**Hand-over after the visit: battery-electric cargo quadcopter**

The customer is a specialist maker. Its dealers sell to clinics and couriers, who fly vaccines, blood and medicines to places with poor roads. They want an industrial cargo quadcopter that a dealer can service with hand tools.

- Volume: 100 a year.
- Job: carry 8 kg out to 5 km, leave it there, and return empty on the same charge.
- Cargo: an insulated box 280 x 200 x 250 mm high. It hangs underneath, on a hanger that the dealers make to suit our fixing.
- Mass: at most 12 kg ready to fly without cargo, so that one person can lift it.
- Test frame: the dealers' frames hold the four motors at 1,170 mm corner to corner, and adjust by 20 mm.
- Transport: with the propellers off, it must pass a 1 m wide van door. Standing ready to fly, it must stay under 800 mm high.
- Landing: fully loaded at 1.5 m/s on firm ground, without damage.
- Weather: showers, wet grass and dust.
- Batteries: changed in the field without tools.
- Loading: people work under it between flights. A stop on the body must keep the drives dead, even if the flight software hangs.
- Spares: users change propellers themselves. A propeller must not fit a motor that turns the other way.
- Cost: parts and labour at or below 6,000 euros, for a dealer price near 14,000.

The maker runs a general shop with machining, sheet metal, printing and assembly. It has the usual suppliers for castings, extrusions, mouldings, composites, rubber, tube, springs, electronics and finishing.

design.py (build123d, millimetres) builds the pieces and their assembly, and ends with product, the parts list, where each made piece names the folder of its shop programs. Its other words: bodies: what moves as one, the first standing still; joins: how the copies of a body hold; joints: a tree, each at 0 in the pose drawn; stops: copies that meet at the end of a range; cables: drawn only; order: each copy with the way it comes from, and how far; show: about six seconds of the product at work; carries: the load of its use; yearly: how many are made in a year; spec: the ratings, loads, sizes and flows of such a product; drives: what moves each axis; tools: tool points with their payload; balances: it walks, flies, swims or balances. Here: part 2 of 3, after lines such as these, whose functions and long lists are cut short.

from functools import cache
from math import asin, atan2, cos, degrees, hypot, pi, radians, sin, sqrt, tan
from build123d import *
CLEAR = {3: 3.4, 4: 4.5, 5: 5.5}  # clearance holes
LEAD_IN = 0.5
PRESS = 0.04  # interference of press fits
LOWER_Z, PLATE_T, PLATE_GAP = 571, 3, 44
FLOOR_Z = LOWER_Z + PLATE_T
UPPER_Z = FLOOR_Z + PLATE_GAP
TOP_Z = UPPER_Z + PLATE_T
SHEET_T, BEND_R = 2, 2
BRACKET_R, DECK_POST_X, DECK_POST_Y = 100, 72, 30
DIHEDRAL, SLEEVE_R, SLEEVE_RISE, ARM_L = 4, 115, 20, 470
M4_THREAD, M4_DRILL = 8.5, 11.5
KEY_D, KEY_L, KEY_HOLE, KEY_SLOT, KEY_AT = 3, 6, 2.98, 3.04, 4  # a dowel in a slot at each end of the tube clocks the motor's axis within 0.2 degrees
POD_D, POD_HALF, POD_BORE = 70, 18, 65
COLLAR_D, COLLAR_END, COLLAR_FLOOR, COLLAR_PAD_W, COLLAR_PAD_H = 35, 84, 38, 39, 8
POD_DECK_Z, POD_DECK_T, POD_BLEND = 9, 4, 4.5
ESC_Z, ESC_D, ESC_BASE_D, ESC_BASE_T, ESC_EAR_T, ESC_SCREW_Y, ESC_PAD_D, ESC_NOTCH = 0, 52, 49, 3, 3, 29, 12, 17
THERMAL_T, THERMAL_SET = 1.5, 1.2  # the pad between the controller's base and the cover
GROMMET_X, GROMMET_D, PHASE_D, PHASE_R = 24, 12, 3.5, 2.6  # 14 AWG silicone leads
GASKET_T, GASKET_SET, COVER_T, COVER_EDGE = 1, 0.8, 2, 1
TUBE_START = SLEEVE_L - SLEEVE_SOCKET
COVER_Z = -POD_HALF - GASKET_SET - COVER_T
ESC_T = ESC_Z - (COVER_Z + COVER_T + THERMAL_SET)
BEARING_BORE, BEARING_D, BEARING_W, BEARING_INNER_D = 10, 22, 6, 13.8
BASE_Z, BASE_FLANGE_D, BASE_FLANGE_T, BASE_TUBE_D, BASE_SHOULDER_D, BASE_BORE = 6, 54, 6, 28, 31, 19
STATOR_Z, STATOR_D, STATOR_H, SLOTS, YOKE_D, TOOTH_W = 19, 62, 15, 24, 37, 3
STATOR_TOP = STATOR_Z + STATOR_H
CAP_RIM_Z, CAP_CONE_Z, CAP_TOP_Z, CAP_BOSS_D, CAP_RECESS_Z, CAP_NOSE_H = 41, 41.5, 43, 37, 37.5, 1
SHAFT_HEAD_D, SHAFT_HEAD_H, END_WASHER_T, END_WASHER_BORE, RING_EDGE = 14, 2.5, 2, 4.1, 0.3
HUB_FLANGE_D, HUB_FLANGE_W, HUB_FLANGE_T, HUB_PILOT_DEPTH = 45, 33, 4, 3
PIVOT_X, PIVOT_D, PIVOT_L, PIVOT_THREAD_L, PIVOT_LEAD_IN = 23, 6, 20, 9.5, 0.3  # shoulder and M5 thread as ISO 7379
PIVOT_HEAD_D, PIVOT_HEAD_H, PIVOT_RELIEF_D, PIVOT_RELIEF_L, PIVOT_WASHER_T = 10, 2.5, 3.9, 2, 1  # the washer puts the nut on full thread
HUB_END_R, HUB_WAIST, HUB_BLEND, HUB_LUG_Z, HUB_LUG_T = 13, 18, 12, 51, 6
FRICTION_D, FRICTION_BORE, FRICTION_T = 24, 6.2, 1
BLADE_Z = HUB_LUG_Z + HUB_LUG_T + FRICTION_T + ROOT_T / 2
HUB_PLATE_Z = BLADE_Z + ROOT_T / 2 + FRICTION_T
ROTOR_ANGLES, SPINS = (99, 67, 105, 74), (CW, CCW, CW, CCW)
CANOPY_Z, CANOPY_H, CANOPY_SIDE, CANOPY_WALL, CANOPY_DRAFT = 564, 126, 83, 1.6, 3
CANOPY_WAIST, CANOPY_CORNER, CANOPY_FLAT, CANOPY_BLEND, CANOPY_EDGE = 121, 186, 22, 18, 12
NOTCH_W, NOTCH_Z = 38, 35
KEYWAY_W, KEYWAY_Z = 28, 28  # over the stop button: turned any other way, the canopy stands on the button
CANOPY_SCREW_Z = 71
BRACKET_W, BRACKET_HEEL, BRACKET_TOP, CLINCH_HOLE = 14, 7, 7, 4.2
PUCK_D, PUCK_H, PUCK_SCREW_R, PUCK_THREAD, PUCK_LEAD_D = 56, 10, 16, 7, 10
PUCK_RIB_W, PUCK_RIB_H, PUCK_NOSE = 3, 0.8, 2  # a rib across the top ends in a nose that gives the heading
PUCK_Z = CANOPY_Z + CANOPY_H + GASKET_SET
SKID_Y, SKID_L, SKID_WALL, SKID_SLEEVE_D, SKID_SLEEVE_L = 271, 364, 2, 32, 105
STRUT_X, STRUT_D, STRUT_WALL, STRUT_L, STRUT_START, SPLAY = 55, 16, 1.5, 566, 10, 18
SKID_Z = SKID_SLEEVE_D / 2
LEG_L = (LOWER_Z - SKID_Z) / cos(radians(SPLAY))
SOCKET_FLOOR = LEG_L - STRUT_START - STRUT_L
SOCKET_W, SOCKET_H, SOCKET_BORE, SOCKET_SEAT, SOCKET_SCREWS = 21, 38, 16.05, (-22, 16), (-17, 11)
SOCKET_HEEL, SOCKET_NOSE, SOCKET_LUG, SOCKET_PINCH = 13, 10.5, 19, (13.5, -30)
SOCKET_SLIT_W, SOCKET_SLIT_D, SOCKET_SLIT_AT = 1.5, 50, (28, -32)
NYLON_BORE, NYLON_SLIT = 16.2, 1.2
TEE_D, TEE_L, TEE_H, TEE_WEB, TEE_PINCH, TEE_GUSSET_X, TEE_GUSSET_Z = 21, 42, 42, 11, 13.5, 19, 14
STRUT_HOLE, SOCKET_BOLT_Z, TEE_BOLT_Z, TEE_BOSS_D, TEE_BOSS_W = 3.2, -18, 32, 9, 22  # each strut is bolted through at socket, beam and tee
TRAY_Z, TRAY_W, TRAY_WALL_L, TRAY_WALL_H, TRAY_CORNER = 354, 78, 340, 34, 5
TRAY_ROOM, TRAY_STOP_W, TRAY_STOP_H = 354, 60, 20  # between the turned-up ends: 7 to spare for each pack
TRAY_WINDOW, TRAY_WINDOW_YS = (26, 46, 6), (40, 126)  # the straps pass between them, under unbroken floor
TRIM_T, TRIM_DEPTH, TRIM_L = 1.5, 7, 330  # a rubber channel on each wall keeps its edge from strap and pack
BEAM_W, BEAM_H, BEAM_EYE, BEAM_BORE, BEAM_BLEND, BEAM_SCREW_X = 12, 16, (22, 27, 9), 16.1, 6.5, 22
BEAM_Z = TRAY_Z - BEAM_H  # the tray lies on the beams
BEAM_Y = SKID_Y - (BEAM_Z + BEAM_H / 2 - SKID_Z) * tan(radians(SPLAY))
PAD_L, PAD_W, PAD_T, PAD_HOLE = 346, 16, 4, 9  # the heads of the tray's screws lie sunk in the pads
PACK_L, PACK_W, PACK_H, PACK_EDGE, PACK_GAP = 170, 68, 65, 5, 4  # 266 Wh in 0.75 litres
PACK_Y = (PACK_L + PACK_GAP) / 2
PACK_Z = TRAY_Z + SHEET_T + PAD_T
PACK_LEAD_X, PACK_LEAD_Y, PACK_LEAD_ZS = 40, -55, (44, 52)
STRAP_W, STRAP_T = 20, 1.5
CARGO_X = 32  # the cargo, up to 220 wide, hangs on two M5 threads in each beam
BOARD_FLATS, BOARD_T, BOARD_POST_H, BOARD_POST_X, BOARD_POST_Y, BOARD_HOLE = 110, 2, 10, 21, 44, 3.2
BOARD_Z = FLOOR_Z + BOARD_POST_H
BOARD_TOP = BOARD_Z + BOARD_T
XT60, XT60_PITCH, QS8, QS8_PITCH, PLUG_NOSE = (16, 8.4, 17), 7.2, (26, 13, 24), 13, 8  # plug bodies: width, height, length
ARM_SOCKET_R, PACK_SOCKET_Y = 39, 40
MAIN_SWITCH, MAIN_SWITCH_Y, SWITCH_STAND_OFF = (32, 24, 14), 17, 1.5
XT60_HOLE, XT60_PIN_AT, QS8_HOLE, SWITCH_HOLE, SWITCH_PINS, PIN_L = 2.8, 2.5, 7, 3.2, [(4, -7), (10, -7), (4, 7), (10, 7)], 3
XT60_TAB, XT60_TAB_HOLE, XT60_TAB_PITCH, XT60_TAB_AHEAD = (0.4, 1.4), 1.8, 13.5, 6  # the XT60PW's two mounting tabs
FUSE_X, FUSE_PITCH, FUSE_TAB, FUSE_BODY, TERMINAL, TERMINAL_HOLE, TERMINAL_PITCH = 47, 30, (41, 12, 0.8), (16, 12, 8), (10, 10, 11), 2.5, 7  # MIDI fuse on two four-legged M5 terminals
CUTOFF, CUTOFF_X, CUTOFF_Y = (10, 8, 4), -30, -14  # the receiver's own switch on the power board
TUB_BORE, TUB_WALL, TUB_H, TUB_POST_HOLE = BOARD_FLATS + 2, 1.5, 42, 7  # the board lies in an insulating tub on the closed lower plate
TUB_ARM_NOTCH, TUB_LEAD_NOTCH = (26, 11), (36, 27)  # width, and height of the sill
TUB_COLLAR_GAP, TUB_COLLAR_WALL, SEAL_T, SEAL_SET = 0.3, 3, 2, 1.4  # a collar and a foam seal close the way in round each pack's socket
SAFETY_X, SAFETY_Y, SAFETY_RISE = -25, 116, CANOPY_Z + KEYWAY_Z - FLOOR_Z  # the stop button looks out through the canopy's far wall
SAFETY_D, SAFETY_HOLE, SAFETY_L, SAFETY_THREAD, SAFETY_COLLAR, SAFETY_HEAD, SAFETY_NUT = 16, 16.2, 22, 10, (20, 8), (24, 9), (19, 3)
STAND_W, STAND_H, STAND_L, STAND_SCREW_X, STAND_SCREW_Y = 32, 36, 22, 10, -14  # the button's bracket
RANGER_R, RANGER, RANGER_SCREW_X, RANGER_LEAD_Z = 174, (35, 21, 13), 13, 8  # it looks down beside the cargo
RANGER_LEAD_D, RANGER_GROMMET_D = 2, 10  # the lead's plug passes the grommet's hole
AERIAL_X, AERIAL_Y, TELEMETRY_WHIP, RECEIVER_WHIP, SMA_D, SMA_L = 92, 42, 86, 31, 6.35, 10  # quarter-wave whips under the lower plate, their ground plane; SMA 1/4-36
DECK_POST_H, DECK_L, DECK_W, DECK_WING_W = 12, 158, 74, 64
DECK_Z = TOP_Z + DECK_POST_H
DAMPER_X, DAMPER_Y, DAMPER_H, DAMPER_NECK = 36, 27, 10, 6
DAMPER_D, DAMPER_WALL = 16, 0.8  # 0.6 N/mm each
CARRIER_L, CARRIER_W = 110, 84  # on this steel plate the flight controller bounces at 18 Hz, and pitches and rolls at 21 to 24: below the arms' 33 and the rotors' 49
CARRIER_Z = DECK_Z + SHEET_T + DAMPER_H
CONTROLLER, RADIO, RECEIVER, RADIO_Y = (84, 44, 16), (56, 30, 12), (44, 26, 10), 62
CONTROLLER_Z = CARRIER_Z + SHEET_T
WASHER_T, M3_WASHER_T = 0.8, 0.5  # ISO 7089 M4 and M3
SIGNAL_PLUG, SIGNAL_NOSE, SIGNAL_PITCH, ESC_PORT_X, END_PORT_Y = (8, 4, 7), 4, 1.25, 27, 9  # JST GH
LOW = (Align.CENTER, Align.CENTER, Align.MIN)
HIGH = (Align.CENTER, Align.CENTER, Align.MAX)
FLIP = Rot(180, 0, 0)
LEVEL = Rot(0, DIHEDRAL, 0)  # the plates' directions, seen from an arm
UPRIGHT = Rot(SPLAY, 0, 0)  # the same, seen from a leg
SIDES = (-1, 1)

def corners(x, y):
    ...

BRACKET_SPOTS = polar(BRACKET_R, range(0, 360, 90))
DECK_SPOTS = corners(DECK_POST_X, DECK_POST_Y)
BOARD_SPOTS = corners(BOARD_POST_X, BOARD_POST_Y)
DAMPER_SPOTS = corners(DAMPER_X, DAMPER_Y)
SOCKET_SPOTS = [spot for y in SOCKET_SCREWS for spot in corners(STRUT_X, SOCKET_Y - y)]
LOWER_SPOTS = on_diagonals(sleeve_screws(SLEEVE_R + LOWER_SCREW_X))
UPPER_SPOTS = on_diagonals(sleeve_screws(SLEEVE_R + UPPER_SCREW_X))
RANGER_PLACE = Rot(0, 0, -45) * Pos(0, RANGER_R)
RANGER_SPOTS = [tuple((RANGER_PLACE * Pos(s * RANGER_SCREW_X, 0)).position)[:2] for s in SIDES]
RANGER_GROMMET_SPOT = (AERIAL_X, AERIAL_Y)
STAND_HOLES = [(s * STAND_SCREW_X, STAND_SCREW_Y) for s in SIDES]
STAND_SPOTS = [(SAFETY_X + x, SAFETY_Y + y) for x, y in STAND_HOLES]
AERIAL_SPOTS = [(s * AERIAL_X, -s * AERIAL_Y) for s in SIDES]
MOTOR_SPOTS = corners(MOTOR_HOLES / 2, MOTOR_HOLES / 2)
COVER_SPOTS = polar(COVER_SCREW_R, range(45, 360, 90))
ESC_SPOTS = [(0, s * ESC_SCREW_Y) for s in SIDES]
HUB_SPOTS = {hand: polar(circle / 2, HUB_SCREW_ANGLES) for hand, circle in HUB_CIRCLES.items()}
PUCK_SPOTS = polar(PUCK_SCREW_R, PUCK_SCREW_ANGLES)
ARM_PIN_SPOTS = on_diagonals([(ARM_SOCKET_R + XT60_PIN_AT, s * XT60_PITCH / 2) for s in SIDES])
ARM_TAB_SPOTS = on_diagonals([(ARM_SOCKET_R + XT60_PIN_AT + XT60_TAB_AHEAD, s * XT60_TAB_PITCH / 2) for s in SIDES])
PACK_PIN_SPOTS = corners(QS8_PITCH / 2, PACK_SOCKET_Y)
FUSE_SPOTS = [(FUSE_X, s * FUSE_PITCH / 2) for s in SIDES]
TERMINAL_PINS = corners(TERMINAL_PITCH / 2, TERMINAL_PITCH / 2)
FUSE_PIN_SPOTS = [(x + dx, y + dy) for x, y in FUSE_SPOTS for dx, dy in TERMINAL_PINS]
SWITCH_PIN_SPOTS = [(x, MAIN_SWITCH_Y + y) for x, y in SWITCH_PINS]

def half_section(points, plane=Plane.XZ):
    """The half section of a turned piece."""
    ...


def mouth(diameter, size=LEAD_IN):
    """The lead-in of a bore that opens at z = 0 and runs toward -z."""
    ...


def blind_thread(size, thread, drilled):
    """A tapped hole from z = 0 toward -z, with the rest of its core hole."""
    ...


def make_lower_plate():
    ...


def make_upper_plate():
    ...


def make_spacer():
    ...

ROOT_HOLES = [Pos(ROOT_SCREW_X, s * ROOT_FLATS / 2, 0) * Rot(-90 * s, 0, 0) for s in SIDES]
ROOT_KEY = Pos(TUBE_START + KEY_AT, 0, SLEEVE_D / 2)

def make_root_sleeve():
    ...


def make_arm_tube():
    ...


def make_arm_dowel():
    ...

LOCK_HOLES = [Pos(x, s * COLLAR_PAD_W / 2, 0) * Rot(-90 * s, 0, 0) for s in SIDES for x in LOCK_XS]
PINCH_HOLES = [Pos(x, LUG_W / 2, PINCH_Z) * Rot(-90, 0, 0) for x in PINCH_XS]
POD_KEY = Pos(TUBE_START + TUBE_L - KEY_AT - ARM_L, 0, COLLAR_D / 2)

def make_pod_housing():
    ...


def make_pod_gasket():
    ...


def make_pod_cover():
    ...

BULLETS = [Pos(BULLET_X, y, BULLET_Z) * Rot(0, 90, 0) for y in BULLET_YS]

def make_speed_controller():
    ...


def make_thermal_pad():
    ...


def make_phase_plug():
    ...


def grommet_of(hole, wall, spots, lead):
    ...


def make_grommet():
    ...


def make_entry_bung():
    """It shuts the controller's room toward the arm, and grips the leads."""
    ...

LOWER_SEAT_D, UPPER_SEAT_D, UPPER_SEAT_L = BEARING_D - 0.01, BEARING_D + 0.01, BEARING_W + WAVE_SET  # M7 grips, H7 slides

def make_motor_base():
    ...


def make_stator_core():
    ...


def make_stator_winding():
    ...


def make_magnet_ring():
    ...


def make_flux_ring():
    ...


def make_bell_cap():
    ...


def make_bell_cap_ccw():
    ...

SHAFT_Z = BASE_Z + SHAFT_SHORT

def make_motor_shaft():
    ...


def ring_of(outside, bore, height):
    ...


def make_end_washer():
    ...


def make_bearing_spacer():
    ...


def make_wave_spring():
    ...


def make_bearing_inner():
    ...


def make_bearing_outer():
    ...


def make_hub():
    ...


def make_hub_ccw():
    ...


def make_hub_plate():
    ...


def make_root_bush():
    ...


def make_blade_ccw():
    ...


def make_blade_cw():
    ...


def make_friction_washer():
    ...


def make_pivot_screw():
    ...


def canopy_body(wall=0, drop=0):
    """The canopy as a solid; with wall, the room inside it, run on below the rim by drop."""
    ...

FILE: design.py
# where a canopy screw meets the outside of the +x wall; z points out of the wall
CANOPY_SCREW = Pos(CANOPY_WAIST - CANOPY_SCREW_Z * tan(radians(CANOPY_DRAFT)), 0, CANOPY_SCREW_Z) * Rot(0, 90 - CANOPY_DRAFT, 0)
QUARTERS = [Rot(0, 0, turn) for turn in range(0, 360, 90)]


def make_canopy():
    with BuildPart() as canopy:
        add(canopy_body())
        add(canopy_body(CANOPY_WALL, 1), mode=Mode.SUBTRACT)
        for turn in (-45, 45):  # it drops over the root sleeves
            with BuildSketch(Plane.XZ.rotated((0, 0, turn))):
                SlotCenterToCenter(2 * NOTCH_Z, NOTCH_W, rotation=90)
            extrude(amount=2 * CANOPY_CORNER, both=True, mode=Mode.SUBTRACT)
        with BuildSketch(Plane.XZ):
            with Locations((SAFETY_X, 0)):
                SlotCenterToCenter(2 * KEYWAY_Z, KEYWAY_W, rotation=90)
        extrude(amount=-CANOPY_CORNER, mode=Mode.SUBTRACT)
        with Locations(*[quarter * CANOPY_SCREW for quarter in QUARTERS], *[Pos(x, y, CANOPY_H) for x, y in PUCK_SPOTS]):
            Cylinder(CLEAR[3] / 2, 4 * CANOPY_WALL, mode=Mode.SUBTRACT)
        with Locations((0, 0, CANOPY_H)):
            Cylinder(PUCK_LEAD_D / 2, 4 * CANOPY_WALL, mode=Mode.SUBTRACT)
    return canopy.part


# the middle of the bracket's outer face at its nut, from the bracket's own screw
BRACKET_NUT = Pos(-BRACKET_R, 0, CANOPY_Z - TOP_Z) * CANOPY_SCREW * Pos(0, 0, -CANOPY_WALL)
BRACKET_RISE = BRACKET_NUT.position.Z / cos(radians(CANOPY_DRAFT))
BRACKET_KNEE = BRACKET_NUT.position.X + BRACKET_RISE * sin(radians(CANOPY_DRAFT))


def make_canopy_bracket():
    lean = radians(CANOPY_DRAFT)
    up, inward = Vector(-sin(lean), cos(lean)), Vector(-cos(lean), -sin(lean))
    top = Vector(BRACKET_KNEE, 0) + up * (BRACKET_RISE + BRACKET_TOP)
    inside = Vector(BRACKET_KNEE - SHEET_T / cos(lean) - SHEET_T * tan(lean), SHEET_T)
    with BuildPart() as bracket:
        with BuildSketch(Plane.XZ) as side:
            Polygon((-BRACKET_HEEL, 0), (BRACKET_KNEE, 0), top, top + inward * SHEET_T, inside, (-BRACKET_HEEL, SHEET_T), align=None)
            fillet(side.vertices().sort_by_distance((BRACKET_KNEE, 0))[0], BEND_R + SHEET_T)
            fillet(side.vertices().sort_by_distance(inside)[0], BEND_R)
        extrude(amount=BRACKET_W / 2, both=True)
        Cylinder(CLEAR[3] / 2, 3 * SHEET_T, mode=Mode.SUBTRACT)
        with Locations(BRACKET_NUT):
            Cylinder(CLINCH_HOLE / 2, 3 * SHEET_T, mode=Mode.SUBTRACT)
    return bracket.part


def make_antenna_puck():
    with BuildPart() as puck:
        Cylinder(PUCK_D / 2, PUCK_H, align=LOW)
        fillet(puck.edges().group_by(Axis.Z)[-1], 3)
        chamfer(puck.edges().group_by(Axis.Z)[0], 1.5)
        with BuildSketch(Plane.YZ) as rib:
            with Locations((-PUCK_NOSE, PUCK_H + PUCK_RIB_H)):
                Rectangle(PUCK_D, PUCK_H / 2, align=(Align.CENTER, Align.MAX))
            fillet(rib.vertices(), PUCK_NOSE)
        extrude(amount=PUCK_RIB_W / 2, both=True)
        with Locations(*PUCK_SPOTS):
            Cylinder(3 / 2, PUCK_THREAD, align=LOW, mode=Mode.SUBTRACT)
    return puck.part


def make_puck_gasket():
    with BuildPart() as gasket:
        with BuildSketch():  # keeps rain out of the lead's hole
            Circle(PUCK_D / 2 - 5)
            Circle(PUCK_LEAD_D / 2 + 2, mode=Mode.SUBTRACT)
            with Locations(*PUCK_SPOTS):
                Circle(CLEAR[3] / 2, mode=Mode.SUBTRACT)
        extrude(amount=GASKET_T)
    return gasket.part


def make_canopy_washer():
    return ring_of(7, 3.2, GASKET_T)


# ---------------------------------------------------------------- landing gear
def tube_of(wall, length):
    return ring_of(STRUT_D, STRUT_D - 2 * wall, length)


# at socket and beam the holes run along the skid, where a landing bends the tube least
STRUT_HOLES = [Pos(STRUT_D / 2, 0, z - STRUT_START) * Rot(0, 90, 0) for z in (LEG_L + SOCKET_BOLT_Z, (BEAM_Z + BEAM_H / 2 - SKID_Z) / cos(radians(SPLAY)))]
STRUT_HOLES += [Pos(0, -STRUT_D / 2, TEE_BOLT_Z - STRUT_START) * Rot(90, 0, 0)]


def make_strut():
    with BuildPart() as strut:
        add(tube_of(STRUT_WALL, STRUT_L))
        with Locations(*STRUT_HOLES):
            Cylinder(STRUT_HOLE / 2, STRUT_D, align=HIGH, mode=Mode.SUBTRACT)
    return strut.part


def make_skid():
    return tube_of(SKID_WALL, SKID_L)


def make_skid_sleeve():
    return ring_of(SKID_SLEEVE_D, STRUT_D, SKID_SLEEVE_L)


def make_skid_plug():
    with BuildPart() as plug:
        Cylinder(10, 3, align=LOW)
        fillet(plug.edges().group_by(Axis.Z)[-1], 2)
        Cylinder(STRUT_D / 2 - SKID_WALL + 0.2, 12, align=HIGH)
        chamfer(plug.edges().group_by(Axis.Z)[0], LEAD_IN)
        Cylinder(4.5, 12, align=HIGH, mode=Mode.SUBTRACT)
    return plug.part


def socket_side():
    """The leg socket seen along the skid; the strut runs along the second axis."""
    seat = [tuple(Vector(*p).rotate(Axis.Z, SPLAY))[:2] for p in ((SOCKET_SEAT[1], -SOCKET_HEEL), (SOCKET_SEAT[1], 0), (SOCKET_SEAT[0], 0), (SOCKET_SEAT[0], -SOCKET_HEEL))]
    with BuildSketch() as side:
        Polygon(*seat, (-SOCKET_NOSE, -SOCKET_H), (SOCKET_LUG, -SOCKET_H), align=None)
        fillet(side.vertices().group_by(Axis.Y)[0].sort_by(Axis.X)[-1], 4)
    return side.sketch


SOCKET_HOLES = [UPRIGHT * Pos(0, y, 0) for y in SOCKET_SCREWS]


def make_leg_socket():
    with BuildPart() as socket:
        extrude(Plane.YZ * socket_side(), SOCKET_W / 2, both=True)
        with Locations(Pos(0, 0, -SOCKET_H) * FLIP):
            Cylinder(SOCKET_BORE / 2, SOCKET_H - SOCKET_FLOOR, align=HIGH, mode=Mode.SUBTRACT)
            add(mouth(SOCKET_BORE), mode=Mode.SUBTRACT)
        with BuildSketch(Plane.YZ):
            SlotCenterPoint((SOCKET_SLIT_AT[0], -2 * SOCKET_H), SOCKET_SLIT_AT, SOCKET_SLIT_D)
        extrude(amount=SOCKET_SLIT_W / 2, both=True, mode=Mode.SUBTRACT)
        with Locations(Pos(0, *SOCKET_PINCH) * Rot(0, 90, 0)):
            Cylinder(CLEAR[4] / 2, SOCKET_W, mode=Mode.SUBTRACT)
        with Locations(Pos(0, 0, SOCKET_BOLT_Z) * Rot(0, 90, 0)):
            Cylinder(STRUT_HOLE / 2, SOCKET_W, mode=Mode.SUBTRACT)
        with Locations(*SOCKET_HOLES):
            add(blind_thread(4, M4_THREAD, M4_DRILL), mode=Mode.SUBTRACT)
    return socket.part


TEE_HOLES = [Pos(s * TEE_PINCH, -TEE_WEB / 2, TEE_PINCH) * Rot(90, 0, 0) for s in SIDES]
TEE_BOLT_HOLE = Pos(0, -TEE_BOSS_W / 2, TEE_BOLT_Z) * Rot(90, 0, 0)


def make_tee():
    with BuildPart() as tee:
        Cylinder(TEE_D / 2, TEE_L, rotation=(0, 90, 0))
        Cylinder(TEE_D / 2 - 0.2, TEE_H, align=LOW)
        chamfer(tee.edges().group_by(Axis.Z)[-1] + tee.edges().group_by(Axis.X)[0] + tee.edges().group_by(Axis.X)[-1], 1)
        with BuildSketch(Plane.XZ) as web:  # gussets back the neck up to its mouth
            Polygon((-TEE_GUSSET_X, 0), (TEE_GUSSET_X, 0), (TEE_GUSSET_X, TEE_GUSSET_Z), (STRUT_D / 2, TEE_H - 2), (-STRUT_D / 2, TEE_H - 2), (-TEE_GUSSET_X, TEE_GUSSET_Z), align=None)
            fillet(web.vertices().group_by(Axis.Y)[1], 4)
        extrude(amount=TEE_WEB / 2, both=True)
        with Locations(TEE_BOLT_HOLE):
            Cylinder(TEE_BOSS_D / 2, TEE_BOSS_W, align=HIGH)
        Cylinder(NYLON_BORE / 2, TEE_L, rotation=(0, 90, 0), mode=Mode.SUBTRACT)
        with Locations((0, 0, STRUT_START)):
            Cylinder(NYLON_BORE / 2, TEE_H, align=LOW, mode=Mode.SUBTRACT)
        with Locations(Pos(0, 0, TEE_H), *[Pos(s * TEE_L / 2, 0, 0) * Rot(0, 90 * s, 0) for s in SIDES]):
            add(mouth(NYLON_BORE), mode=Mode.SUBTRACT)
        Box(TEE_L, NYLON_SLIT, TEE_H, align=LOW, mode=Mode.SUBTRACT)  # one slit lets both bores close
        with Locations(*TEE_HOLES, TEE_BOLT_HOLE):
            Cylinder(CLEAR[3] / 2, TEE_BOSS_W, align=HIGH, mode=Mode.SUBTRACT)
    return tee.part


BEAM_EYES = [Pos(s * STRUT_X, 0, BEAM_H / 2) * UPRIGHT.inverse() for s in SIDES]
BEAM_HOLES = [Pos(s * (STRUT_X + BEAM_EYE[0] / 2), 0, BEAM_H / 2) * Rot(0, 90 * s, 0) for s in SIDES]
BEAM_THREADS = [place * Pos(0, 0, -BEAM_EYE[0] / 2 - STRUT_D / 2 + 1) for place in BEAM_HOLES]  # from inside each eye
BEAM_THREAD, BEAM_DRILL = 8.5, 11
BEAM_SPOTS, CARGO_SPOTS = [(s * BEAM_SCREW_X, 0) for s in SIDES], [(s * CARGO_X, 0) for s in SIDES]


def beam_plan():
    with BuildSketch() as plan:
        Rectangle(2 * STRUT_X, BEAM_W)
        with Locations((-STRUT_X, 0), (STRUT_X, 0)):
            RectangleRounded(*BEAM_EYE)
        fillet([v for v in plan.vertices() if abs(abs(v.Y) - BEAM_W / 2) < 0.01], BEAM_BLEND)
    return plan.sketch


def make_tray_beam():
    with BuildPart() as beam:
        extrude(beam_plan(), BEAM_H)
        with Locations(*BEAM_EYES):
            Cylinder(BEAM_BORE / 2, 2 * BEAM_H, mode=Mode.SUBTRACT)
        with Locations(*BEAM_HOLES):
            Cylinder(STRUT_HOLE / 2, BEAM_EYE[0] / 2, align=HIGH, mode=Mode.SUBTRACT)
        with Locations(*BEAM_THREADS):
            add(blind_thread(3, BEAM_THREAD, BEAM_DRILL), mode=Mode.SUBTRACT)
        with Locations(*[(x, y, BEAM_H) for x, y in BEAM_SPOTS]):
            add(blind_thread(4, M4_THREAD, M4_DRILL), mode=Mode.SUBTRACT)
        with Locations(*CARGO_SPOTS):
            Hole(5 / 2)
    return beam.part


# ---------------------------------------------------------------- tray and packs
TRAY_FLAT_W, TRAY_FLAT_L = TRAY_W - 2 * (BEND_R + SHEET_T), TRAY_ROOM - 2 * BEND_R


def tray_plan():
    """The tray's flat middle, between the bends."""
    with BuildSketch() as plan:
        Rectangle(TRAY_FLAT_W, TRAY_WALL_L)
        Rectangle(TRAY_STOP_W, TRAY_FLAT_L)
        fillet([v for v in plan.vertices() if abs(abs(v.X) - TRAY_STOP_W / 2) + abs(abs(v.Y) - TRAY_WALL_L / 2) < 0.01], 2.5)
        with Locations(*[(0, s * y) for y in TRAY_WINDOW_YS for s in SIDES]):
            RectangleRounded(*TRAY_WINDOW, mode=Mode.SUBTRACT)
        with Locations(*corners(BEAM_SCREW_X, BEAM_Y)):
            Circle(CLEAR[4] / 2, mode=Mode.SUBTRACT)
    return plan.sketch


def turned_up(plane, width, height, length):
    """Two of the tray's facing sides with their bends, width apart outside."""
    with BuildPart() as sides:
        with BuildSketch(plane):
            with Locations((0, height)):
                RectangleRounded(width, 2 * height, BEND_R + SHEET_T)
                RectangleRounded(width - 2 * SHEET_T, 2 * (height - SHEET_T), BEND_R, mode=Mode.SUBTRACT)
                Rectangle(width, height, align=(Align.CENTER, Align.MIN), mode=Mode.SUBTRACT)
            Rectangle(width - 2 * (BEND_R + SHEET_T), 4 * height, mode=Mode.SUBTRACT)
        extrude(amount=length / 2, both=True)
        fillet(sides.edges().group_by(Axis.Z)[-1].group_by(SortBy.LENGTH)[0], TRAY_CORNER)
    return sides.part


def make_battery_tray():
    with BuildPart() as tray:
        extrude(tray_plan(), SHEET_T)
        add(turned_up(Plane.XZ, TRAY_W, TRAY_WALL_H, TRAY_WALL_L))
        add(turned_up(Plane.YZ, TRAY_ROOM + 2 * SHEET_T, TRAY_STOP_H, TRAY_STOP_W))
    return tray.part


def make_edge_trim():
    """z = 0 on the wall's edge."""
    with BuildPart() as trim:
        with BuildSketch(Plane.XZ):
            with Locations((0, -TRIM_DEPTH)):
                RectangleRounded(SHEET_T + 2 * TRIM_T, TRIM_DEPTH + TRIM_T, 0.7, align=(Align.CENTER, Align.MIN))
            Rectangle(SHEET_T, TRIM_DEPTH, align=(Align.CENTER, Align.MAX), mode=Mode.SUBTRACT)
        extrude(amount=TRIM_L / 2, both=True)
    return trim.part


def make_battery_pad():
    with BuildPart() as pad:
        with BuildSketch():
            RectangleRounded(PAD_W, PAD_L, 3)
            with Locations((0, -BEAM_Y), (0, BEAM_Y)):
                Circle(PAD_HOLE / 2, mode=Mode.SUBTRACT)
        extrude(amount=PAD_T)
    return pad.part


def make_battery_pack():
    with BuildPart() as pack:
        Box(PACK_W, PACK_L, PACK_H, align=LOW)
        fillet(pack.edges().filter_by(Axis.Y), PACK_EDGE)
        chamfer(pack.edges().group_by(Axis.Y)[0] + pack.edges().group_by(Axis.Y)[-1], 2)
        with BuildSketch(Plane.XZ.offset(-PACK_LEAD_Y)):  # the main leads' boot
            with Locations((PACK_LEAD_X - 3, sum(PACK_LEAD_ZS) / 2)):
                RectangleRounded(15, 17, 4)
        extrude(amount=16)
    return pack.part


def strap_loop(grown):
    """Round the tray's bends, over the trims and across the pack; grown: how far outside the strap's inner face."""
    side, knee, top = TRAY_W / 2 + TRIM_T, TRAY_WALL_H + TRIM_T, PACK_Z + PACK_H - TRAY_Z
    shoulder = PACK_W / 2 - PACK_EDGE + PACK_EDGE * tan(atan2(top - knee, side - PACK_W / 2) / 2)
    with BuildSketch(Plane.XZ) as loop:
        Polygon((side, 0), (side, knee), (shoulder, top), (-shoulder, top), (-side, knee), (-side, 0), align=None)
        fillet(loop.vertices().group_by(Axis.Y)[-1], PACK_EDGE)
        fillet(loop.vertices().group_by(Axis.Y)[0], BEND_R + SHEET_T + TRIM_T)
        if grown:
            offset(amount=grown)
    return loop.sketch


def make_strap():
    with BuildPart() as strap:
        extrude(strap_loop(STRAP_T), STRAP_W / 2, both=True)
        with BuildSketch(Plane.XZ):  # buckle
            with Locations((PACK_W / 2 - 12, PACK_Z + PACK_H - TRAY_Z + STRAP_T)):
                RectangleRounded(12, 3, 1)
        extrude(amount=STRAP_W / 2, both=True)
        extrude(strap_loop(0), STRAP_W, both=True, mode=Mode.SUBTRACT)
    return strap.part


def case_of(size, edge):
    with BuildPart() as case:
        with BuildSketch():
            RectangleRounded(size[0], size[1], edge)
        extrude(amount=size[2])
        chamfer(case.edges().group_by(Axis.Z)[-1], edge / 3)
    return case.part


def make_balance_plug():
    return case_of((5.7, 19.8, 7.7), 0.6)  # JST XHP-7


def make_thermistor_plug():
    return case_of((5.7, 7.3, 7.7), 0.6)  # JST XHP-2


# ---------------------------------------------------------------- power and avionics
def make_power_board():
    with BuildPart() as board:
        with BuildSketch():
            RegularPolygon(BOARD_FLATS / 2, 8, major_radius=False, rotation=22.5)
            for spots, diameter in ((BOARD_SPOTS, BOARD_HOLE), (ARM_PIN_SPOTS, XT60_HOLE), (ARM_TAB_SPOTS, XT60_TAB_HOLE), (PACK_PIN_SPOTS, QS8_HOLE),
                                    (SWITCH_PIN_SPOTS, SWITCH_HOLE), (FUSE_PIN_SPOTS, TERMINAL_HOLE)):
                with Locations(*spots):
                    Circle(diameter / 2, mode=Mode.SUBTRACT)
        extrude(amount=BOARD_T)
    return board.part


def keyed(width, height):
    """The section of an XT plug: two chamfers key it, at the minus pole as on the XT60."""
    with BuildSketch() as section:
        Rectangle(width, height)
        chamfer(section.vertices().group_by(Axis.X)[-1], height / 4)
    return section.sketch


def round_pack_socket(gap):
    """The outline of a pack's socket, grown by gap."""
    with BuildSketch() as outline:
        add(keyed(*QS8[:2]))
        offset(amount=gap, kind=Kind.INTERSECTION)
    return outline.sketch


TUB_COLLARS = [Rot(0, 0, turn) * Pos(0, -PACK_SOCKET_Y) for turn in (0, 180)]
TUB_COLLAR_H = BOARD_POST_H - SEAL_SET


def make_board_tub():
    with BuildPart() as tub:
        with BuildSketch():
            RegularPolygon(TUB_BORE / 2 + TUB_WALL, 8, major_radius=False, rotation=22.5)
        extrude(amount=TUB_H)
        with BuildSketch(Plane.XY.offset(TUB_WALL)):
            RegularPolygon(TUB_BORE / 2, 8, major_radius=False, rotation=22.5)
        extrude(amount=TUB_H, mode=Mode.SUBTRACT)
        for turn, (width, sill) in [*[(turn, TUB_ARM_NOTCH) for turn in range(45, 360, 90)], (180, TUB_LEAD_NOTCH)]:
            with BuildSketch(Plane.YZ.rotated((0, 0, turn))):
                with Locations((0, sill)):
                    RectangleRounded(width, TUB_H, 4, align=(Align.CENTER, Align.MIN))
            extrude(amount=TUB_BORE, mode=Mode.SUBTRACT)
        for collar in TUB_COLLARS:
            extrude(collar * round_pack_socket(TUB_COLLAR_WALL), TUB_COLLAR_H, dir=(0, 0, 1))
            extrude(collar * round_pack_socket(TUB_COLLAR_GAP), TUB_COLLAR_H, dir=(0, 0, 1), mode=Mode.SUBTRACT)
        chamfer([edge for top in tub.faces().filter_by(Plane.XY).filter_by_position(Axis.Z, TUB_COLLAR_H - 0.1, TUB_COLLAR_H + 0.1) for edge in top.inner_wires()[0].edges()], LEAD_IN)
        with Locations(*BOARD_SPOTS):
            Hole(TUB_POST_HOLE / 2)
    return tub.part


def make_socket_seal():
    with BuildPart() as seal:
        with BuildSketch():
            add(round_pack_socket(TUB_COLLAR_WALL))
            add(keyed(*QS8[:2]), mode=Mode.SUBTRACT)
        extrude(amount=SEAL_T)
    return seal.part


def socket_of(size, pins, hole):
    width, height, length = size
    with BuildPart() as socket:
        extrude(keyed(width, height), length)
        extrude(Pos(0, 0, length) * keyed(width - 2, height - 2), -PLUG_NOSE, mode=Mode.SUBTRACT)
        with Locations(*pins):
            Cylinder(hole / 2 - 0.15, PIN_L, align=HIGH)
    return socket.part


def plug_of(size):
    width, height, length = size
    with BuildPart() as plug:
        extrude(keyed(width - 2 + PRESS, height - 2 + PRESS), -PLUG_NOSE)
        chamfer(plug.edges().group_by(Axis.Z)[0], LEAD_IN)
        extrude(keyed(width, height), length)
    return plug.part


def make_arm_socket():
    with BuildPart() as socket:
        add(socket_of(XT60, [Pos(s * XT60_PITCH / 2, -XT60[1] / 2, XT60_PIN_AT) * Rot(-90, 0, 0) for s in SIDES], XT60_HOLE))
        with Locations(*[Pos(s * XT60_TAB_PITCH / 2, 1.5 - XT60[1] / 2, XT60_PIN_AT + XT60_TAB_AHEAD) * Rot(-90, 0, 0) for s in SIDES]):
            Box(*XT60_TAB, PIN_L + 1.5, align=HIGH)
    return socket.part


def make_arm_plug():
    return plug_of(XT60)


def make_pack_socket():
    return socket_of(QS8, [Pos(s * QS8_PITCH / 2, 0, 0) for s in SIDES], QS8_HOLE)


def make_pack_plug():
    return plug_of(QS8)


def make_main_switch():
    length, width, height = MAIN_SWITCH
    with BuildPart() as switch:
        with Locations((0, 0, SWITCH_STAND_OFF)):
            Box(length, width, height, align=LOW)
        with Locations((0, 0, SWITCH_STAND_OFF + height)), GridLocations(4, 0, 7, 1):  # cooling fins
            Box(2, width, height / 2, align=HIGH, mode=Mode.SUBTRACT)
        with Locations(*SWITCH_PINS):  # the pins' shoulders keep the body off the board
            Cylinder(SWITCH_HOLE / 2 + 0.7, SWITCH_STAND_OFF, align=LOW)
            Cylinder(SWITCH_HOLE / 2 - 0.15, PIN_L, align=HIGH)
    return switch.part


def make_cutoff_switch():
    return case_of(CUTOFF, 0.6)


def make_fuse_terminal():
    with BuildPart() as terminal:
        Box(*TERMINAL, align=LOW)
        with Locations(*TERMINAL_PINS):
            Cylinder(TERMINAL_HOLE / 2 - 0.15, PIN_L, align=HIGH)
        with Locations((0, 0, TERMINAL[2])):
            Hole(5 / 2, TERMINAL[2] - 2)
    return terminal.part


def make_main_fuse():
    with BuildPart() as fuse:
        with BuildSketch():
            RectangleRounded(*FUSE_TAB[:2], 3)
            with Locations(*[(s * FUSE_PITCH / 2, 0) for s in SIDES]):
                Circle(CLEAR[5] / 2, mode=Mode.SUBTRACT)
        extrude(amount=FUSE_TAB[2])
        Box(*FUSE_BODY)
    return fuse.part


def make_safety_switch():
    with BuildPart() as switch:
        with Locations((0, 0, SAFETY_COLLAR[1])):  # the mushroom, with the lamp inside
            Cylinder(SAFETY_HEAD[0] / 2, SAFETY_HEAD[1], align=LOW)
        fillet(switch.edges().group_by(Axis.Z)[-1], SAFETY_HEAD[1] / 2)
        Cylinder(SAFETY_COLLAR[0] / 2, SAFETY_COLLAR[1], align=LOW)
        Cylinder(SAFETY_D / 2, SAFETY_L, align=HIGH)
    return switch.part


SAFETY_SEAT = Pos(0, 0, SAFETY_RISE) * Rot(-90, 0, 0)  # on the bracket's outer face; z points out of it


def make_button_bracket():
    with BuildPart() as bracket:
        with BuildSketch(Plane.YZ) as side:
            Polygon((-STAND_L, 0), (0, 0), (0, STAND_H), (-SHEET_T, STAND_H), (-SHEET_T, SHEET_T), (-STAND_L, SHEET_T), align=None)
            fillet(side.vertices().sort_by_distance((0, 0))[0], BEND_R + SHEET_T)
            fillet(side.vertices().sort_by_distance((-SHEET_T, SHEET_T))[0], BEND_R)
        extrude(amount=STAND_W / 2, both=True)
        with Locations(*STAND_HOLES):
            Hole(CLEAR[3] / 2)
        with Locations(SAFETY_SEAT):
            Cylinder(SAFETY_HOLE / 2, 3 * SHEET_T, mode=Mode.SUBTRACT)
    return bracket.part


def make_rangefinder_grommet():
    return grommet_of(RANGER_GROMMET_D, PLATE_T, [(0, 0)], RANGER_LEAD_D)


def make_rangefinder():
    with BuildPart() as unit:
        add(case_of(RANGER, 4))
        with Locations((-8, 0, RANGER[2]), (8, 0, RANGER[2])):  # lenses
            Cylinder(5, 1.5, align=HIGH, mode=Mode.SUBTRACT)
        with Locations((-RANGER_SCREW_X, 0), (RANGER_SCREW_X, 0)):
            Cylinder(3 / 2, 7, align=LOW, mode=Mode.SUBTRACT)
    return unit.part


def make_deck():
    with BuildPart() as deck:
        with BuildSketch() as plan:
            Rectangle(DECK_L, DECK_W)
            Rectangle(DECK_WING_W, DECK_L)
            fillet(plan.vertices(), 6)
            with Locations(*DECK_SPOTS):
                Circle(CLEAR[3] / 2, mode=Mode.SUBTRACT)
            with Locations(*DAMPER_SPOTS):
                Circle(DAMPER_NECK / 2, mode=Mode.SUBTRACT)
            RectangleRounded(50, 56, 8, mode=Mode.SUBTRACT)
            with Locations((-54, 0), (54, 0)):
                RectangleRounded(32, 38, 8, mode=Mode.SUBTRACT)
        extrude(amount=SHEET_T)
    return deck.part


def make_controller_plate():
    with BuildPart() as plate:
        with BuildSketch():
            RectangleRounded(CARRIER_L, CARRIER_W, 7)
            with Locations(*DAMPER_SPOTS):
                Circle(DAMPER_NECK / 2, mode=Mode.SUBTRACT)
            SlotOverall(60, 24, mode=Mode.SUBTRACT)
        extrude(amount=SHEET_T)
    return plate.part

def make_damper():
    neck, collar, half = DAMPER_NECK / 2, DAMPER_NECK / 2 + 1, DAMPER_H / 2
    ball, seat = DAMPER_D / 2, neck + 1.5
    upper = [(ball, DAMPER_WALL), (seat, half - 1), (seat, half), (neck, half), (neck, half + SHEET_T), (collar, half + SHEET_T), (neck - 0.5, half + SHEET_T + 2), (1.5, half + SHEET_T + 2),
             (1.5, half - 1), (seat - 1.4 * DAMPER_WALL, half - 1), (ball - DAMPER_WALL, DAMPER_WALL / 2)]
    with BuildPart() as damper:
        revolve(half_section([(r, -z) for r, z in upper[::-1]] + upper), Axis.Z)
    return damper.part


def port(x, y, turn):
    """A socket in the flight controller's side; z points out of it."""
    return Pos(x, y, CONTROLLER[2] / 2) * Rot(0, 0, turn + 90) * Rot(90, 0, 0)


ESC_PORTS = [port(sx * ESC_PORT_X, sy * CONTROLLER[1] / 2, 90 * sy) for sx, sy in ((1, 1), (-1, 1), (-1, -1), (1, -1))]
RADIO_PORT, RECEIVER_PORT = port(0, CONTROLLER[1] / 2, 90), port(0, -CONTROLLER[1] / 2, -90)
PUCK_PORT, RANGER_PORT = port(CONTROLLER[0] / 2, -END_PORT_Y, 0), port(CONTROLLER[0] / 2, END_PORT_Y, 0)
POWER_PORT, WATCH_PORT = port(-CONTROLLER[0] / 2, -END_PORT_Y, 180), port(-CONTROLLER[0] / 2, END_PORT_Y, 180)
PORTS = [*ESC_PORTS, RADIO_PORT, RECEIVER_PORT, PUCK_PORT, RANGER_PORT, POWER_PORT, WATCH_PORT]


def make_flight_controller():
    with BuildPart() as unit:
        add(case_of(CONTROLLER, 5))
        with Locations(*PORTS):
            Box(SIGNAL_PLUG[0] - PRESS, SIGNAL_PLUG[1] - PRESS, SIGNAL_NOSE, align=HIGH, mode=Mode.SUBTRACT)
    return unit.part


def make_signal_plug():
    with BuildPart() as plug:
        with Locations((0, 0, -SIGNAL_NOSE)):
            Box(*SIGNAL_PLUG, align=LOW)
        chamfer(plug.edges().group_by(Axis.Z)[0], 0.3)
    return plug.part


def radio_of(size):
    with BuildPart() as unit:
        add(case_of(size, 2))
        with Locations(Pos(size[0] / 2, 0, size[2] / 2) * Rot(0, 90, 0)):  # the aerial's SMA jack
            Cylinder(SMA_D / 2, SMA_L, align=LOW)
    return unit.part


def make_telemetry_radio():
    return radio_of(RADIO)


def make_receiver():
    return radio_of(RECEIVER)


def aerial_of(length):
    """A whip on its SMA bulkhead, whose face is z = 0."""
    with BuildPart() as aerial:
        revolve(half_section([(0, -SMA_L), (SMA_D / 2, -SMA_L), (SMA_D / 2, 0), (5, 0), (5, 8), (3, 14), (2.5, length + 7), (1.5, length + 8), (0, length + 8)]), Axis.Z)
    return aerial.part


def make_telemetry_aerial():
    return aerial_of(TELEMETRY_WHIP)


def make_receiver_aerial():
    return aerial_of(RECEIVER_WHIP)


# ---------------------------------------------------------------- standard parts
def screw_of(section, size, length, key, depth):
    with BuildPart() as screw:
        revolve(half_section([(0, -length), (0.38 * size, -length), (size / 2, 0.12 * size - length), (size / 2, 0), *section, (0, section[-1][1])]), Axis.Z)
        with BuildSketch(Plane.XY.offset(section[-1][1])):
            RegularPolygon(key / 2, 6, major_radius=False)
        extrude(amount=-depth, mode=Mode.SUBTRACT)
    return screw.part


def cap_screw(size, length):
    """ISO 4762"""
    head, key = {3: (5.5, 2.5), 4: (7, 3), 5: (8.5, 4)}[size]
    return screw_of([(head / 2, 0), (head / 2, 0.9 * size), (0.45 * head, size)], size, length, key, 0.55 * size)


def button_screw(size, length):
    """ISO 7380"""
    head, height, key = {3: (5.7, 1.65, 2), 4: (7.6, 2.2, 2.5)}[size]
    return screw_of([(head / 2, 0), (head / 2, 0.15 * height), (0.45 * head, 0.4 * height), (0.22 * head, height)], size, length, key, 0.6 * height)


def nut_of(size, flats, height, collar=0):
    with BuildPart() as nut:
        with BuildSketch():
            RegularPolygon(flats / 2, 6, major_radius=False)
        extrude(amount=height)
        if collar:
            Cylinder(0.46 * flats, collar, align=LOW)
        Hole(size / 2)
    return nut.part


def lock_nut(size):
    """ISO 10511"""
    return nut_of(size, *{3: (5.5, 2.4, 4), 4: (7, 3.2, 5), 5: (8, 4.7, 6.2)}[size])


POST_STUD, POST_THREAD = 8, 7.5


def post_of(height):
    """A male and female M3 hexagon post."""
    with BuildPart() as post:
        with BuildSketch():
            RegularPolygon(5.5 / 2, 6, major_radius=False)
        extrude(amount=height)
        Cylinder(3 / 2, POST_STUD, align=HIGH)
        with Locations((0, 0, height)):
            Hole(3 / 2, POST_THREAD)
    return post.part


def make_clinch_nut():
    with BuildPart() as nut:
        Cylinder(6.3 / 2, 1.5, align=LOW)
        Cylinder(CLINCH_HOLE / 2, 0.9, align=HIGH)
        Hole(3 / 2)
    return nut.part


# ---------------------------------------------------------------- places
def lift(z):
    return Pos(0, 0, z)


def at_height(spots, z, turn=Rot(0, 0, 0)):
    return [Pos(x, y, z) * turn for x, y in spots]


def each(frames, places):
    return [frame * place for frame in frames for place in places]


DIAGONALS = [Rot(0, 0, turn) for turn in range(45, 360, 90)]
HALVES = [Rot(0, 0, 0), Rot(0, 0, 180)]
ARMS = each(DIAGONALS, [Pos(SLEEVE_R, 0, FLOOR_Z + SLEEVE_RISE) * LEVEL.inverse()])
PODS = each(ARMS, [Pos(ARM_L, 0, 0)])
ROTORS = [pod * Rot(0, 0, angle) for pod, angle in zip(PODS, ROTOR_ANGLES)]
PIVOTS = each(ROTORS, each(HALVES, [Pos(PIVOT_X, 0, 0)]))
BLADES = each(PIVOTS, [lift(BLADE_Z)])
BLADES_CW, BLADES_CCW = BLADES[0:2] + BLADES[4:6], BLADES[2:4] + BLADES[6:8]
ROTORS_CW, ROTORS_CCW = ROTORS[0::2], ROTORS[1::2]
BEARINGS = each(PODS, [lift(BASE_Z), lift(STATOR_TOP - BEARING_W)])
LEGS = each(HALVES, [Pos(0, -SKID_Y, SKID_Z) * UPRIGHT.inverse()])
FEET = each(LEGS, [Pos(s * STRUT_X, 0, 0) for s in SIDES])
SOCKETS = each(FEET, [lift(LEG_L)])
SKID_ENDS = each(LEGS, [Pos(s * SKID_L / 2, 0, 0) * Rot(0, 90 * s, 0) for s in SIDES])
BEAMS = each(HALVES, [Pos(0, -BEAM_Y, BEAM_Z)])
PACKS = each(HALVES, [Pos(0, -PACK_Y, PACK_Z)])
BRACKETS = each(QUARTERS, [Pos(BRACKET_R, 0, TOP_Z)])
ARM_SOCKETS = each(DIAGONALS, [Pos(ARM_SOCKET_R, 0, BOARD_TOP + XT60[1] / 2) * Rot(0, 0, 90) * Rot(90, 0, 0)])
PACK_SOCKETS = each(HALVES, [Pos(0, -PACK_SOCKET_Y, BOARD_Z) * FLIP])
ARM_PLUGS, PACK_PLUGS = each(ARM_SOCKETS, [lift(XT60[2])]), each(PACK_SOCKETS, [lift(QS8[2])])
SIGNAL_PLUGS = each([lift(CONTROLLER_Z)], PORTS)
BALANCE_END, SENSOR_END = (-5, -196, 228), (38, -196, 350)
PHASE_PLUGS = each(PODS, BULLETS)
FUSE_Z = BOARD_TOP + TERMINAL[2]
BUTTON_BRACKET = Pos(SAFETY_X, SAFETY_Y, FLOOR_Z)
BUTTON = BUTTON_BRACKET * SAFETY_SEAT
RANGEFINDER = lift(LOWER_Z) * RANGER_PLACE * FLIP

LOWER_SCREWS = at_height(LOWER_SPOTS, LOWER_Z, FLIP)
UPPER_SCREWS = at_height(UPPER_SPOTS, TOP_Z)
ROOT_SCREWS = each(ARMS, ROOT_HOLES)
ARM_DOWELS = each(ARMS, [ROOT_KEY * lift(-KEY_L)]) + each(PODS, [POD_KEY * lift(-KEY_L)])
HUB_SCREWS = [rotor * place for rotor, hand in zip(ROTORS, SPINS) for place in at_height(HUB_SPOTS[hand], CAP_TOP_Z + HUB_FLANGE_T)]
AERIALS = at_height(AERIAL_SPOTS, LOWER_Z, FLIP)
SOCKET_PINCHES = [socket * Pos(s * (SOCKET_W / 2 + WASHER_T), *SOCKET_PINCH) * Rot(0, 90 * s, 0) for socket, s in zip(SOCKETS, 2 * SIDES)]
SOCKET_BOLTS = [socket * Pos(s * SOCKET_W / 2, 0, SOCKET_BOLT_Z) * Rot(0, 90 * s, 0) for socket, s in zip(SOCKETS, 2 * SIDES)]
TEE_SCREWS, TEE_BOLTS = each(each(FEET, TEE_HOLES), [lift(M3_WASHER_T)]), each(FEET, [TEE_BOLT_HOLE * lift(M3_WASHER_T)])
STRUT_BOLTS, BEAM_SCREWS = SOCKET_BOLTS + TEE_BOLTS, each(BEAMS, BEAM_HOLES)
TRAY_SCREWS = at_height(corners(BEAM_SCREW_X, BEAM_Y), TRAY_Z + SHEET_T)
PIVOT_SCREWS = each(PIVOTS, [lift(HUB_PLATE_Z + PLATE_T)])
PINCH_SCREWS, LOCK_SCREWS = each(PODS, PINCH_HOLES), each(PODS, LOCK_HOLES)
CANOPY_WASHERS = each(QUARTERS, [lift(CANOPY_Z) * CANOPY_SCREW])
CANOPY_SCREWS = each(CANOPY_WASHERS, [lift(GASKET_SET)])
CLINCH_NUTS = each(BRACKETS, [BRACKET_NUT * lift(-SHEET_T) * FLIP])


def nuts_of(screws, grip):
    return each(screws, [lift(-grip) * FLIP])


def washers_of(screws, grip, thickness):
    """One under each head, and one under its nut."""
    return each(screws, [lift(-thickness), lift(-grip - thickness) * FLIP])


SOCKET_NUTS, SOCKET_WASHERS = nuts_of(SOCKET_PINCHES, SOCKET_W + 2 * WASHER_T), washers_of(SOCKET_PINCHES, SOCKET_W, WASHER_T)
TEE_NUTS = nuts_of(TEE_SCREWS, TEE_WEB + 2 * M3_WASHER_T)
STRUT_NUTS = nuts_of(SOCKET_BOLTS, SOCKET_W) + nuts_of(TEE_BOLTS, TEE_BOSS_W + 2 * M3_WASHER_T)
TEE_WASHERS = washers_of(TEE_SCREWS, TEE_WEB, M3_WASHER_T) + washers_of(TEE_BOLTS, TEE_BOSS_W, M3_WASHER_T)


def placed(piece, places):
    return [place * piece for place in places]


if __name__ == "__main__":
    m3x6, m3x8, m3x10, m4x10 = button_screw(3, 6), button_screw(3, 8), button_screw(3, 10), button_screw(4, 10)
    m3_nut, m4_nut, m4_washer = lock_nut(3), lock_nut(4), ring_of(9, 4.3, WASHER_T)
    assembly = Compound(children=[
        lift(LOWER_Z) * make_lower_plate(),  # Lower plate-1
        lift(UPPER_Z) * make_upper_plate(),  # Upper plate-1
        *placed(make_spacer(), at_height(BRACKET_SPOTS + DECK_SPOTS, FLOOR_Z)),  # Spacer
        *placed(m3x10, at_height(BRACKET_SPOTS + DECK_SPOTS, LOWER_Z, FLIP) + at_height(BRACKET_SPOTS, TOP_Z + SHEET_T)),  # Spacer screw
        *placed(make_root_sleeve(), ARMS),  # Root sleeve
        *placed(m4x10, LOWER_SCREWS + UPPER_SCREWS),  # Sleeve screw
        *placed(make_arm_tube(), each(ARMS, [Pos(TUBE_START, 0, 0)])),  # Arm tube
        *placed(make_arm_dowel(), ARM_DOWELS),  # Arm dowel
        *placed(button_screw(3, 4), ROOT_SCREWS),  # Root screw
        *placed(make_pod_housing(), PODS),  # Pod housing
        *placed(cap_screw(3, 14), PINCH_SCREWS),  # Pinch screw
        *placed(m3x6, LOCK_SCREWS),  # Lock screw
        *placed(make_grommet(), each(PODS, [Pos(GROMMET_X, 0, POD_DECK_Z - POD_DECK_T)])),  # Grommet
        *placed(make_entry_bung(), each(PODS, [Pos(-COLLAR_FLOOR, 0, 0)])),  # Entry bung
        *placed(make_phase_plug(), PHASE_PLUGS),  # Phase plug
        *placed(make_speed_controller(), each(PODS, [lift(ESC_Z)])),  # Speed controller
        *placed(cap_screw(3, 10), each(PODS, at_height(ESC_SPOTS, ESC_Z - ESC_EAR_T, FLIP))),  # Controller screw
        *placed(make_thermal_pad(), each(PODS, [lift(ESC_Z - ESC_T - THERMAL_T)])),  # Thermal pad
        *placed(make_pod_gasket(), each(PODS, [lift(-POD_HALF - GASKET_T)])),  # Pod gasket
        *placed(make_pod_cover(), each(PODS, [lift(COVER_Z)])),  # Pod cover
        *placed(m3x8, each(PODS, at_height(COVER_SPOTS, COVER_Z, FLIP))),  # Cover screw
        *placed(make_motor_base(), each(PODS, [lift(BASE_Z)])),  # Motor base
        *placed(cap_screw(4, 10), each(PODS, at_height(MOTOR_SPOTS, POD_DECK_Z - POD_DECK_T, FLIP))),  # Motor screw
        *placed(make_stator_core(), each(PODS, [lift(STATOR_Z)])),  # Stator core
        *placed(make_stator_winding(), each(PODS, [lift(STATOR_Z)])),  # Stator winding
        *placed(make_bearing_outer(), BEARINGS),  # Bearing outer ring
        *placed(make_bearing_inner(), BEARINGS),  # Bearing inner ring
        *placed(make_wave_spring(), each(PODS, [lift(STATOR_TOP - UPPER_SEAT_L)])),  # Wave spring
        *placed(make_motor_shaft(), each(ROTORS, [lift(SHAFT_Z)])),  # Motor shaft
        *placed(make_bearing_spacer(), each(ROTORS, [lift(BASE_Z + BEARING_W)])),  # Bearing spacer
        *placed(make_end_washer(), each(ROTORS, [lift(BASE_Z - END_WASHER_T)])),  # End washer
        *placed(button_screw(4, 8), each(ROTORS, [lift(BASE_Z - END_WASHER_T) * FLIP])),  # Shaft screw
        *placed(make_magnet_ring(), each(ROTORS, [lift(STATOR_Z)])),  # Magnet ring
        *placed(make_flux_ring(), each(ROTORS, [lift(STATOR_Z)])),  # Flux ring
        *placed(make_bell_cap(), each(ROTORS_CW, [lift(STATOR_TOP)])),  # Bell cap
        *placed(make_bell_cap_ccw(), each(ROTORS_CCW, [lift(STATOR_TOP)])),  # Bell cap CCW
        *placed(make_hub(), each(ROTORS_CW, [lift(CAP_TOP_Z)])),  # Hub
        *placed(make_hub_ccw(), each(ROTORS_CCW, [lift(CAP_TOP_Z)])),  # Hub CCW
        *placed(cap_screw(3, 10), HUB_SCREWS),  # Hub screw
        *placed(make_hub_plate(), each(ROTORS, [lift(HUB_PLATE_Z)])),  # Hub plate
        *placed(make_friction_washer(), each(PIVOTS, [lift(HUB_LUG_Z + HUB_LUG_T), lift(HUB_PLATE_Z - FRICTION_T)])),  # Friction washer
        *placed(make_pivot_screw(), PIVOT_SCREWS),  # Pivot screw
        *placed(ring_of(10, 5.3, PIVOT_WASHER_T), each(PIVOTS, [lift(HUB_LUG_Z) * FLIP])),  # Pivot washer
        *placed(lock_nut(5), each(PIVOTS, [lift(HUB_LUG_Z - PIVOT_WASHER_T) * FLIP * Rot(0, 0, 30)])),  # Pivot nut
        *placed(make_root_bush(), BLADES),  # Root bush
        *placed(make_blade_cw(), BLADES_CW),  # Blade CW
        *placed(make_blade_ccw(), BLADES_CCW),  # Blade CCW
        *placed(make_leg_socket(), SOCKETS),  # Leg socket
        *placed(m4x10, at_height(SOCKET_SPOTS, FLOOR_Z)),  # Socket screw
        *placed(m4_washer, SOCKET_WASHERS),  # Socket washer
        *placed(cap_screw(4, 30), SOCKET_PINCHES),  # Socket pinch screw
        *placed(m4_nut, SOCKET_NUTS),  # Socket nut
        *placed(make_strut(), each(FEET, [lift(STRUT_START)])),  # Strut
        *placed(make_tee(), FEET),  # Tee
        *placed(button_screw(3, 30), STRUT_BOLTS),  # Strut bolt
        *placed(m3_nut, STRUT_NUTS),  # Strut nut
        *placed(ring_of(7, 3.2, M3_WASHER_T), TEE_WASHERS),  # Tee washer
        *placed(button_screw(3, 20), TEE_SCREWS),  # Tee screw
        *placed(m3_nut, TEE_NUTS),  # Tee nut
        *placed(make_skid(), each(SKID_ENDS[0::2], [FLIP])),  # Skid
        *placed(make_skid_sleeve(), each(SKID_ENDS, [FLIP])),  # Skid sleeve
        *placed(make_skid_plug(), SKID_ENDS),  # Skid plug
        *placed(make_tray_beam(), BEAMS),  # Tray beam
        *placed(button_screw(3, 25), BEAM_SCREWS),  # Beam screw
        lift(TRAY_Z) * make_battery_tray(),  # Battery tray-1
        *placed(button_screw(4, 8), TRAY_SCREWS),  # Tray screw
        *placed(make_battery_pad(), at_height(BEAM_SPOTS, TRAY_Z + SHEET_T)),  # Battery pad
        *placed(make_edge_trim(), at_height([(s * (TRAY_W - SHEET_T) / 2, 0) for s in SIDES], TRAY_Z + TRAY_WALL_H)),  # Edge trim
        *placed(make_battery_pack(), PACKS),  # Battery pack
        *placed(make_strap(), each(PACKS, [lift(TRAY_Z - PACK_Z)])),  # Strap
        *placed(make_balance_plug(), each(HALVES, [Pos(*BALANCE_END) * FLIP])),  # Balance plug
        *placed(make_thermistor_plug(), each(HALVES, [Pos(*SENSOR_END) * FLIP])),  # Thermistor plug
        *placed(post_of(BOARD_POST_H), at_height(BOARD_SPOTS, FLOOR_Z)),  # Board post
        *placed(m3_nut, at_height(BOARD_SPOTS, LOWER_Z, FLIP)),  # Post nut
        lift(FLOOR_Z) * make_board_tub(),  # Board tub-1
        *placed(make_socket_seal(), each([lift(BOARD_Z - SEAL_T)], TUB_COLLARS)),  # Socket seal
        lift(BOARD_Z) * make_power_board(),  # Power board-1
        *placed(m3x8, at_height(BOARD_SPOTS, BOARD_TOP)),  # Board screw
        Pos(0, MAIN_SWITCH_Y, BOARD_TOP) * make_main_switch(),  # Main switch-1
        Pos(CUTOFF_X, CUTOFF_Y, BOARD_TOP) * make_cutoff_switch(),  # Cutoff switch-1
        *placed(make_fuse_terminal(), at_height(FUSE_SPOTS, BOARD_TOP)),  # Fuse terminal
        Pos(FUSE_X, 0, FUSE_Z) * Rot(0, 0, 90) * make_main_fuse(),  # Main fuse-1
        *placed(cap_screw(5, 8), at_height(FUSE_SPOTS, FUSE_Z + FUSE_TAB[2])),  # Fuse screw
        *placed(make_arm_socket(), ARM_SOCKETS),  # Arm socket
        *placed(make_arm_plug(), ARM_PLUGS),  # Arm plug
        *placed(make_pack_socket(), PACK_SOCKETS),  # Pack socket
        *placed(make_pack_plug(), PACK_PLUGS),  # Pack plug
        BUTTON_BRACKET * make_button_bracket(),  # Button bracket-1
        *placed(button_screw(3, 12), at_height(STAND_SPOTS, FLOOR_Z + SHEET_T)),  # Bracket screw
        *placed(m3_nut, at_height(STAND_SPOTS, LOWER_Z, FLIP)),  # Bracket nut
        BUTTON * make_safety_switch(),  # Safety switch-1
        BUTTON * lift(-SHEET_T) * FLIP * nut_of(SAFETY_D, *SAFETY_NUT),  # Switch nut-1
        RANGEFINDER * make_rangefinder(),  # Rangefinder-1
        Pos(*RANGER_GROMMET_SPOT, FLOOR_Z) * FLIP * make_rangefinder_grommet(),  # Rangefinder grommet-1
        *placed(m3x8, at_height(RANGER_SPOTS, FLOOR_Z)),  # Rangefinder screw
        *placed(post_of(DECK_POST_H), at_height(DECK_SPOTS, TOP_Z)),  # Deck post
        lift(DECK_Z) * make_deck(),  # Deck-1
        *placed(m3x8, at_height(DECK_SPOTS, DECK_Z + SHEET_T)),  # Deck screw
        *placed(make_damper(), at_height(DAMPER_SPOTS, CARRIER_Z - DAMPER_H / 2)),  # Damper
        lift(CARRIER_Z) * make_controller_plate(),  # Controller plate-1
        lift(CONTROLLER_Z) * make_flight_controller(),  # Flight controller-1
        *placed(make_signal_plug(), SIGNAL_PLUGS),  # Signal plug
        Pos(0, RADIO_Y, DECK_Z + SHEET_T) * HALVES[1] * make_telemetry_radio(),  # Telemetry radio-1
        Pos(0, -RADIO_Y, DECK_Z + SHEET_T) * make_receiver(),  # Receiver-1
        AERIALS[0] * make_telemetry_aerial(),  # Telemetry aerial-1
        AERIALS[1] * make_receiver_aerial(),  # Receiver aerial-1
        *placed(nut_of(SMA_D, 8, 2), at_height(AERIAL_SPOTS, FLOOR_Z)),  # Aerial nut
        *placed(make_canopy_bracket(), BRACKETS),  # Canopy bracket
        *placed(make_clinch_nut(), CLINCH_NUTS),  # Clinch nut
        lift(CANOPY_Z) * make_canopy(),  # Canopy-1
        *placed(make_canopy_washer(), CANOPY_WASHERS),  # Canopy washer
        *placed(m3x8, CANOPY_SCREWS),  # Canopy screw
        lift(CANOPY_Z + CANOPY_H) * make_puck_gasket(),  # Puck gasket-1
        lift(PUCK_Z) * make_antenna_puck(),  # Antenna puck-1
        *placed(m3x8, at_height(PUCK_SPOTS, CANOPY_Z + CANOPY_H - CANOPY_WALL, FLIP)),  # Puck screw
    ])


# ---------------------------------------------------------------- product
def made(folder, material, finish):
    return {"folder": folder, "material": material, "finish": finish}


def bought(name, finish, grams=None, **more):
    return {"bought": name, "finish": finish, **({"grams": grams} if grams else {}), **more}


def thread(male, size, start, end, pitch=None):
    return {"male": male, "d": size, "pitch": pitch or {3: 0.5, 4: 0.7, 5: 0.8}[size], "from": list(start), "to": list(end)}


def post_threads(height):
    return [thread(True, 3, (0, 0, 0), (0, 0, -POST_STUD)), thread(False, 3, (0, 0, height), (0, 0, height - POST_THREAD))]


def copies(piece, count, k=0):
    """The k-th set of so many copies."""
    return [f"{piece}-{k * count + n + 1}" for n in range(count)]


def point(place, *local):
    return [round(v, 3) for v in (place * Pos(*local)).position]
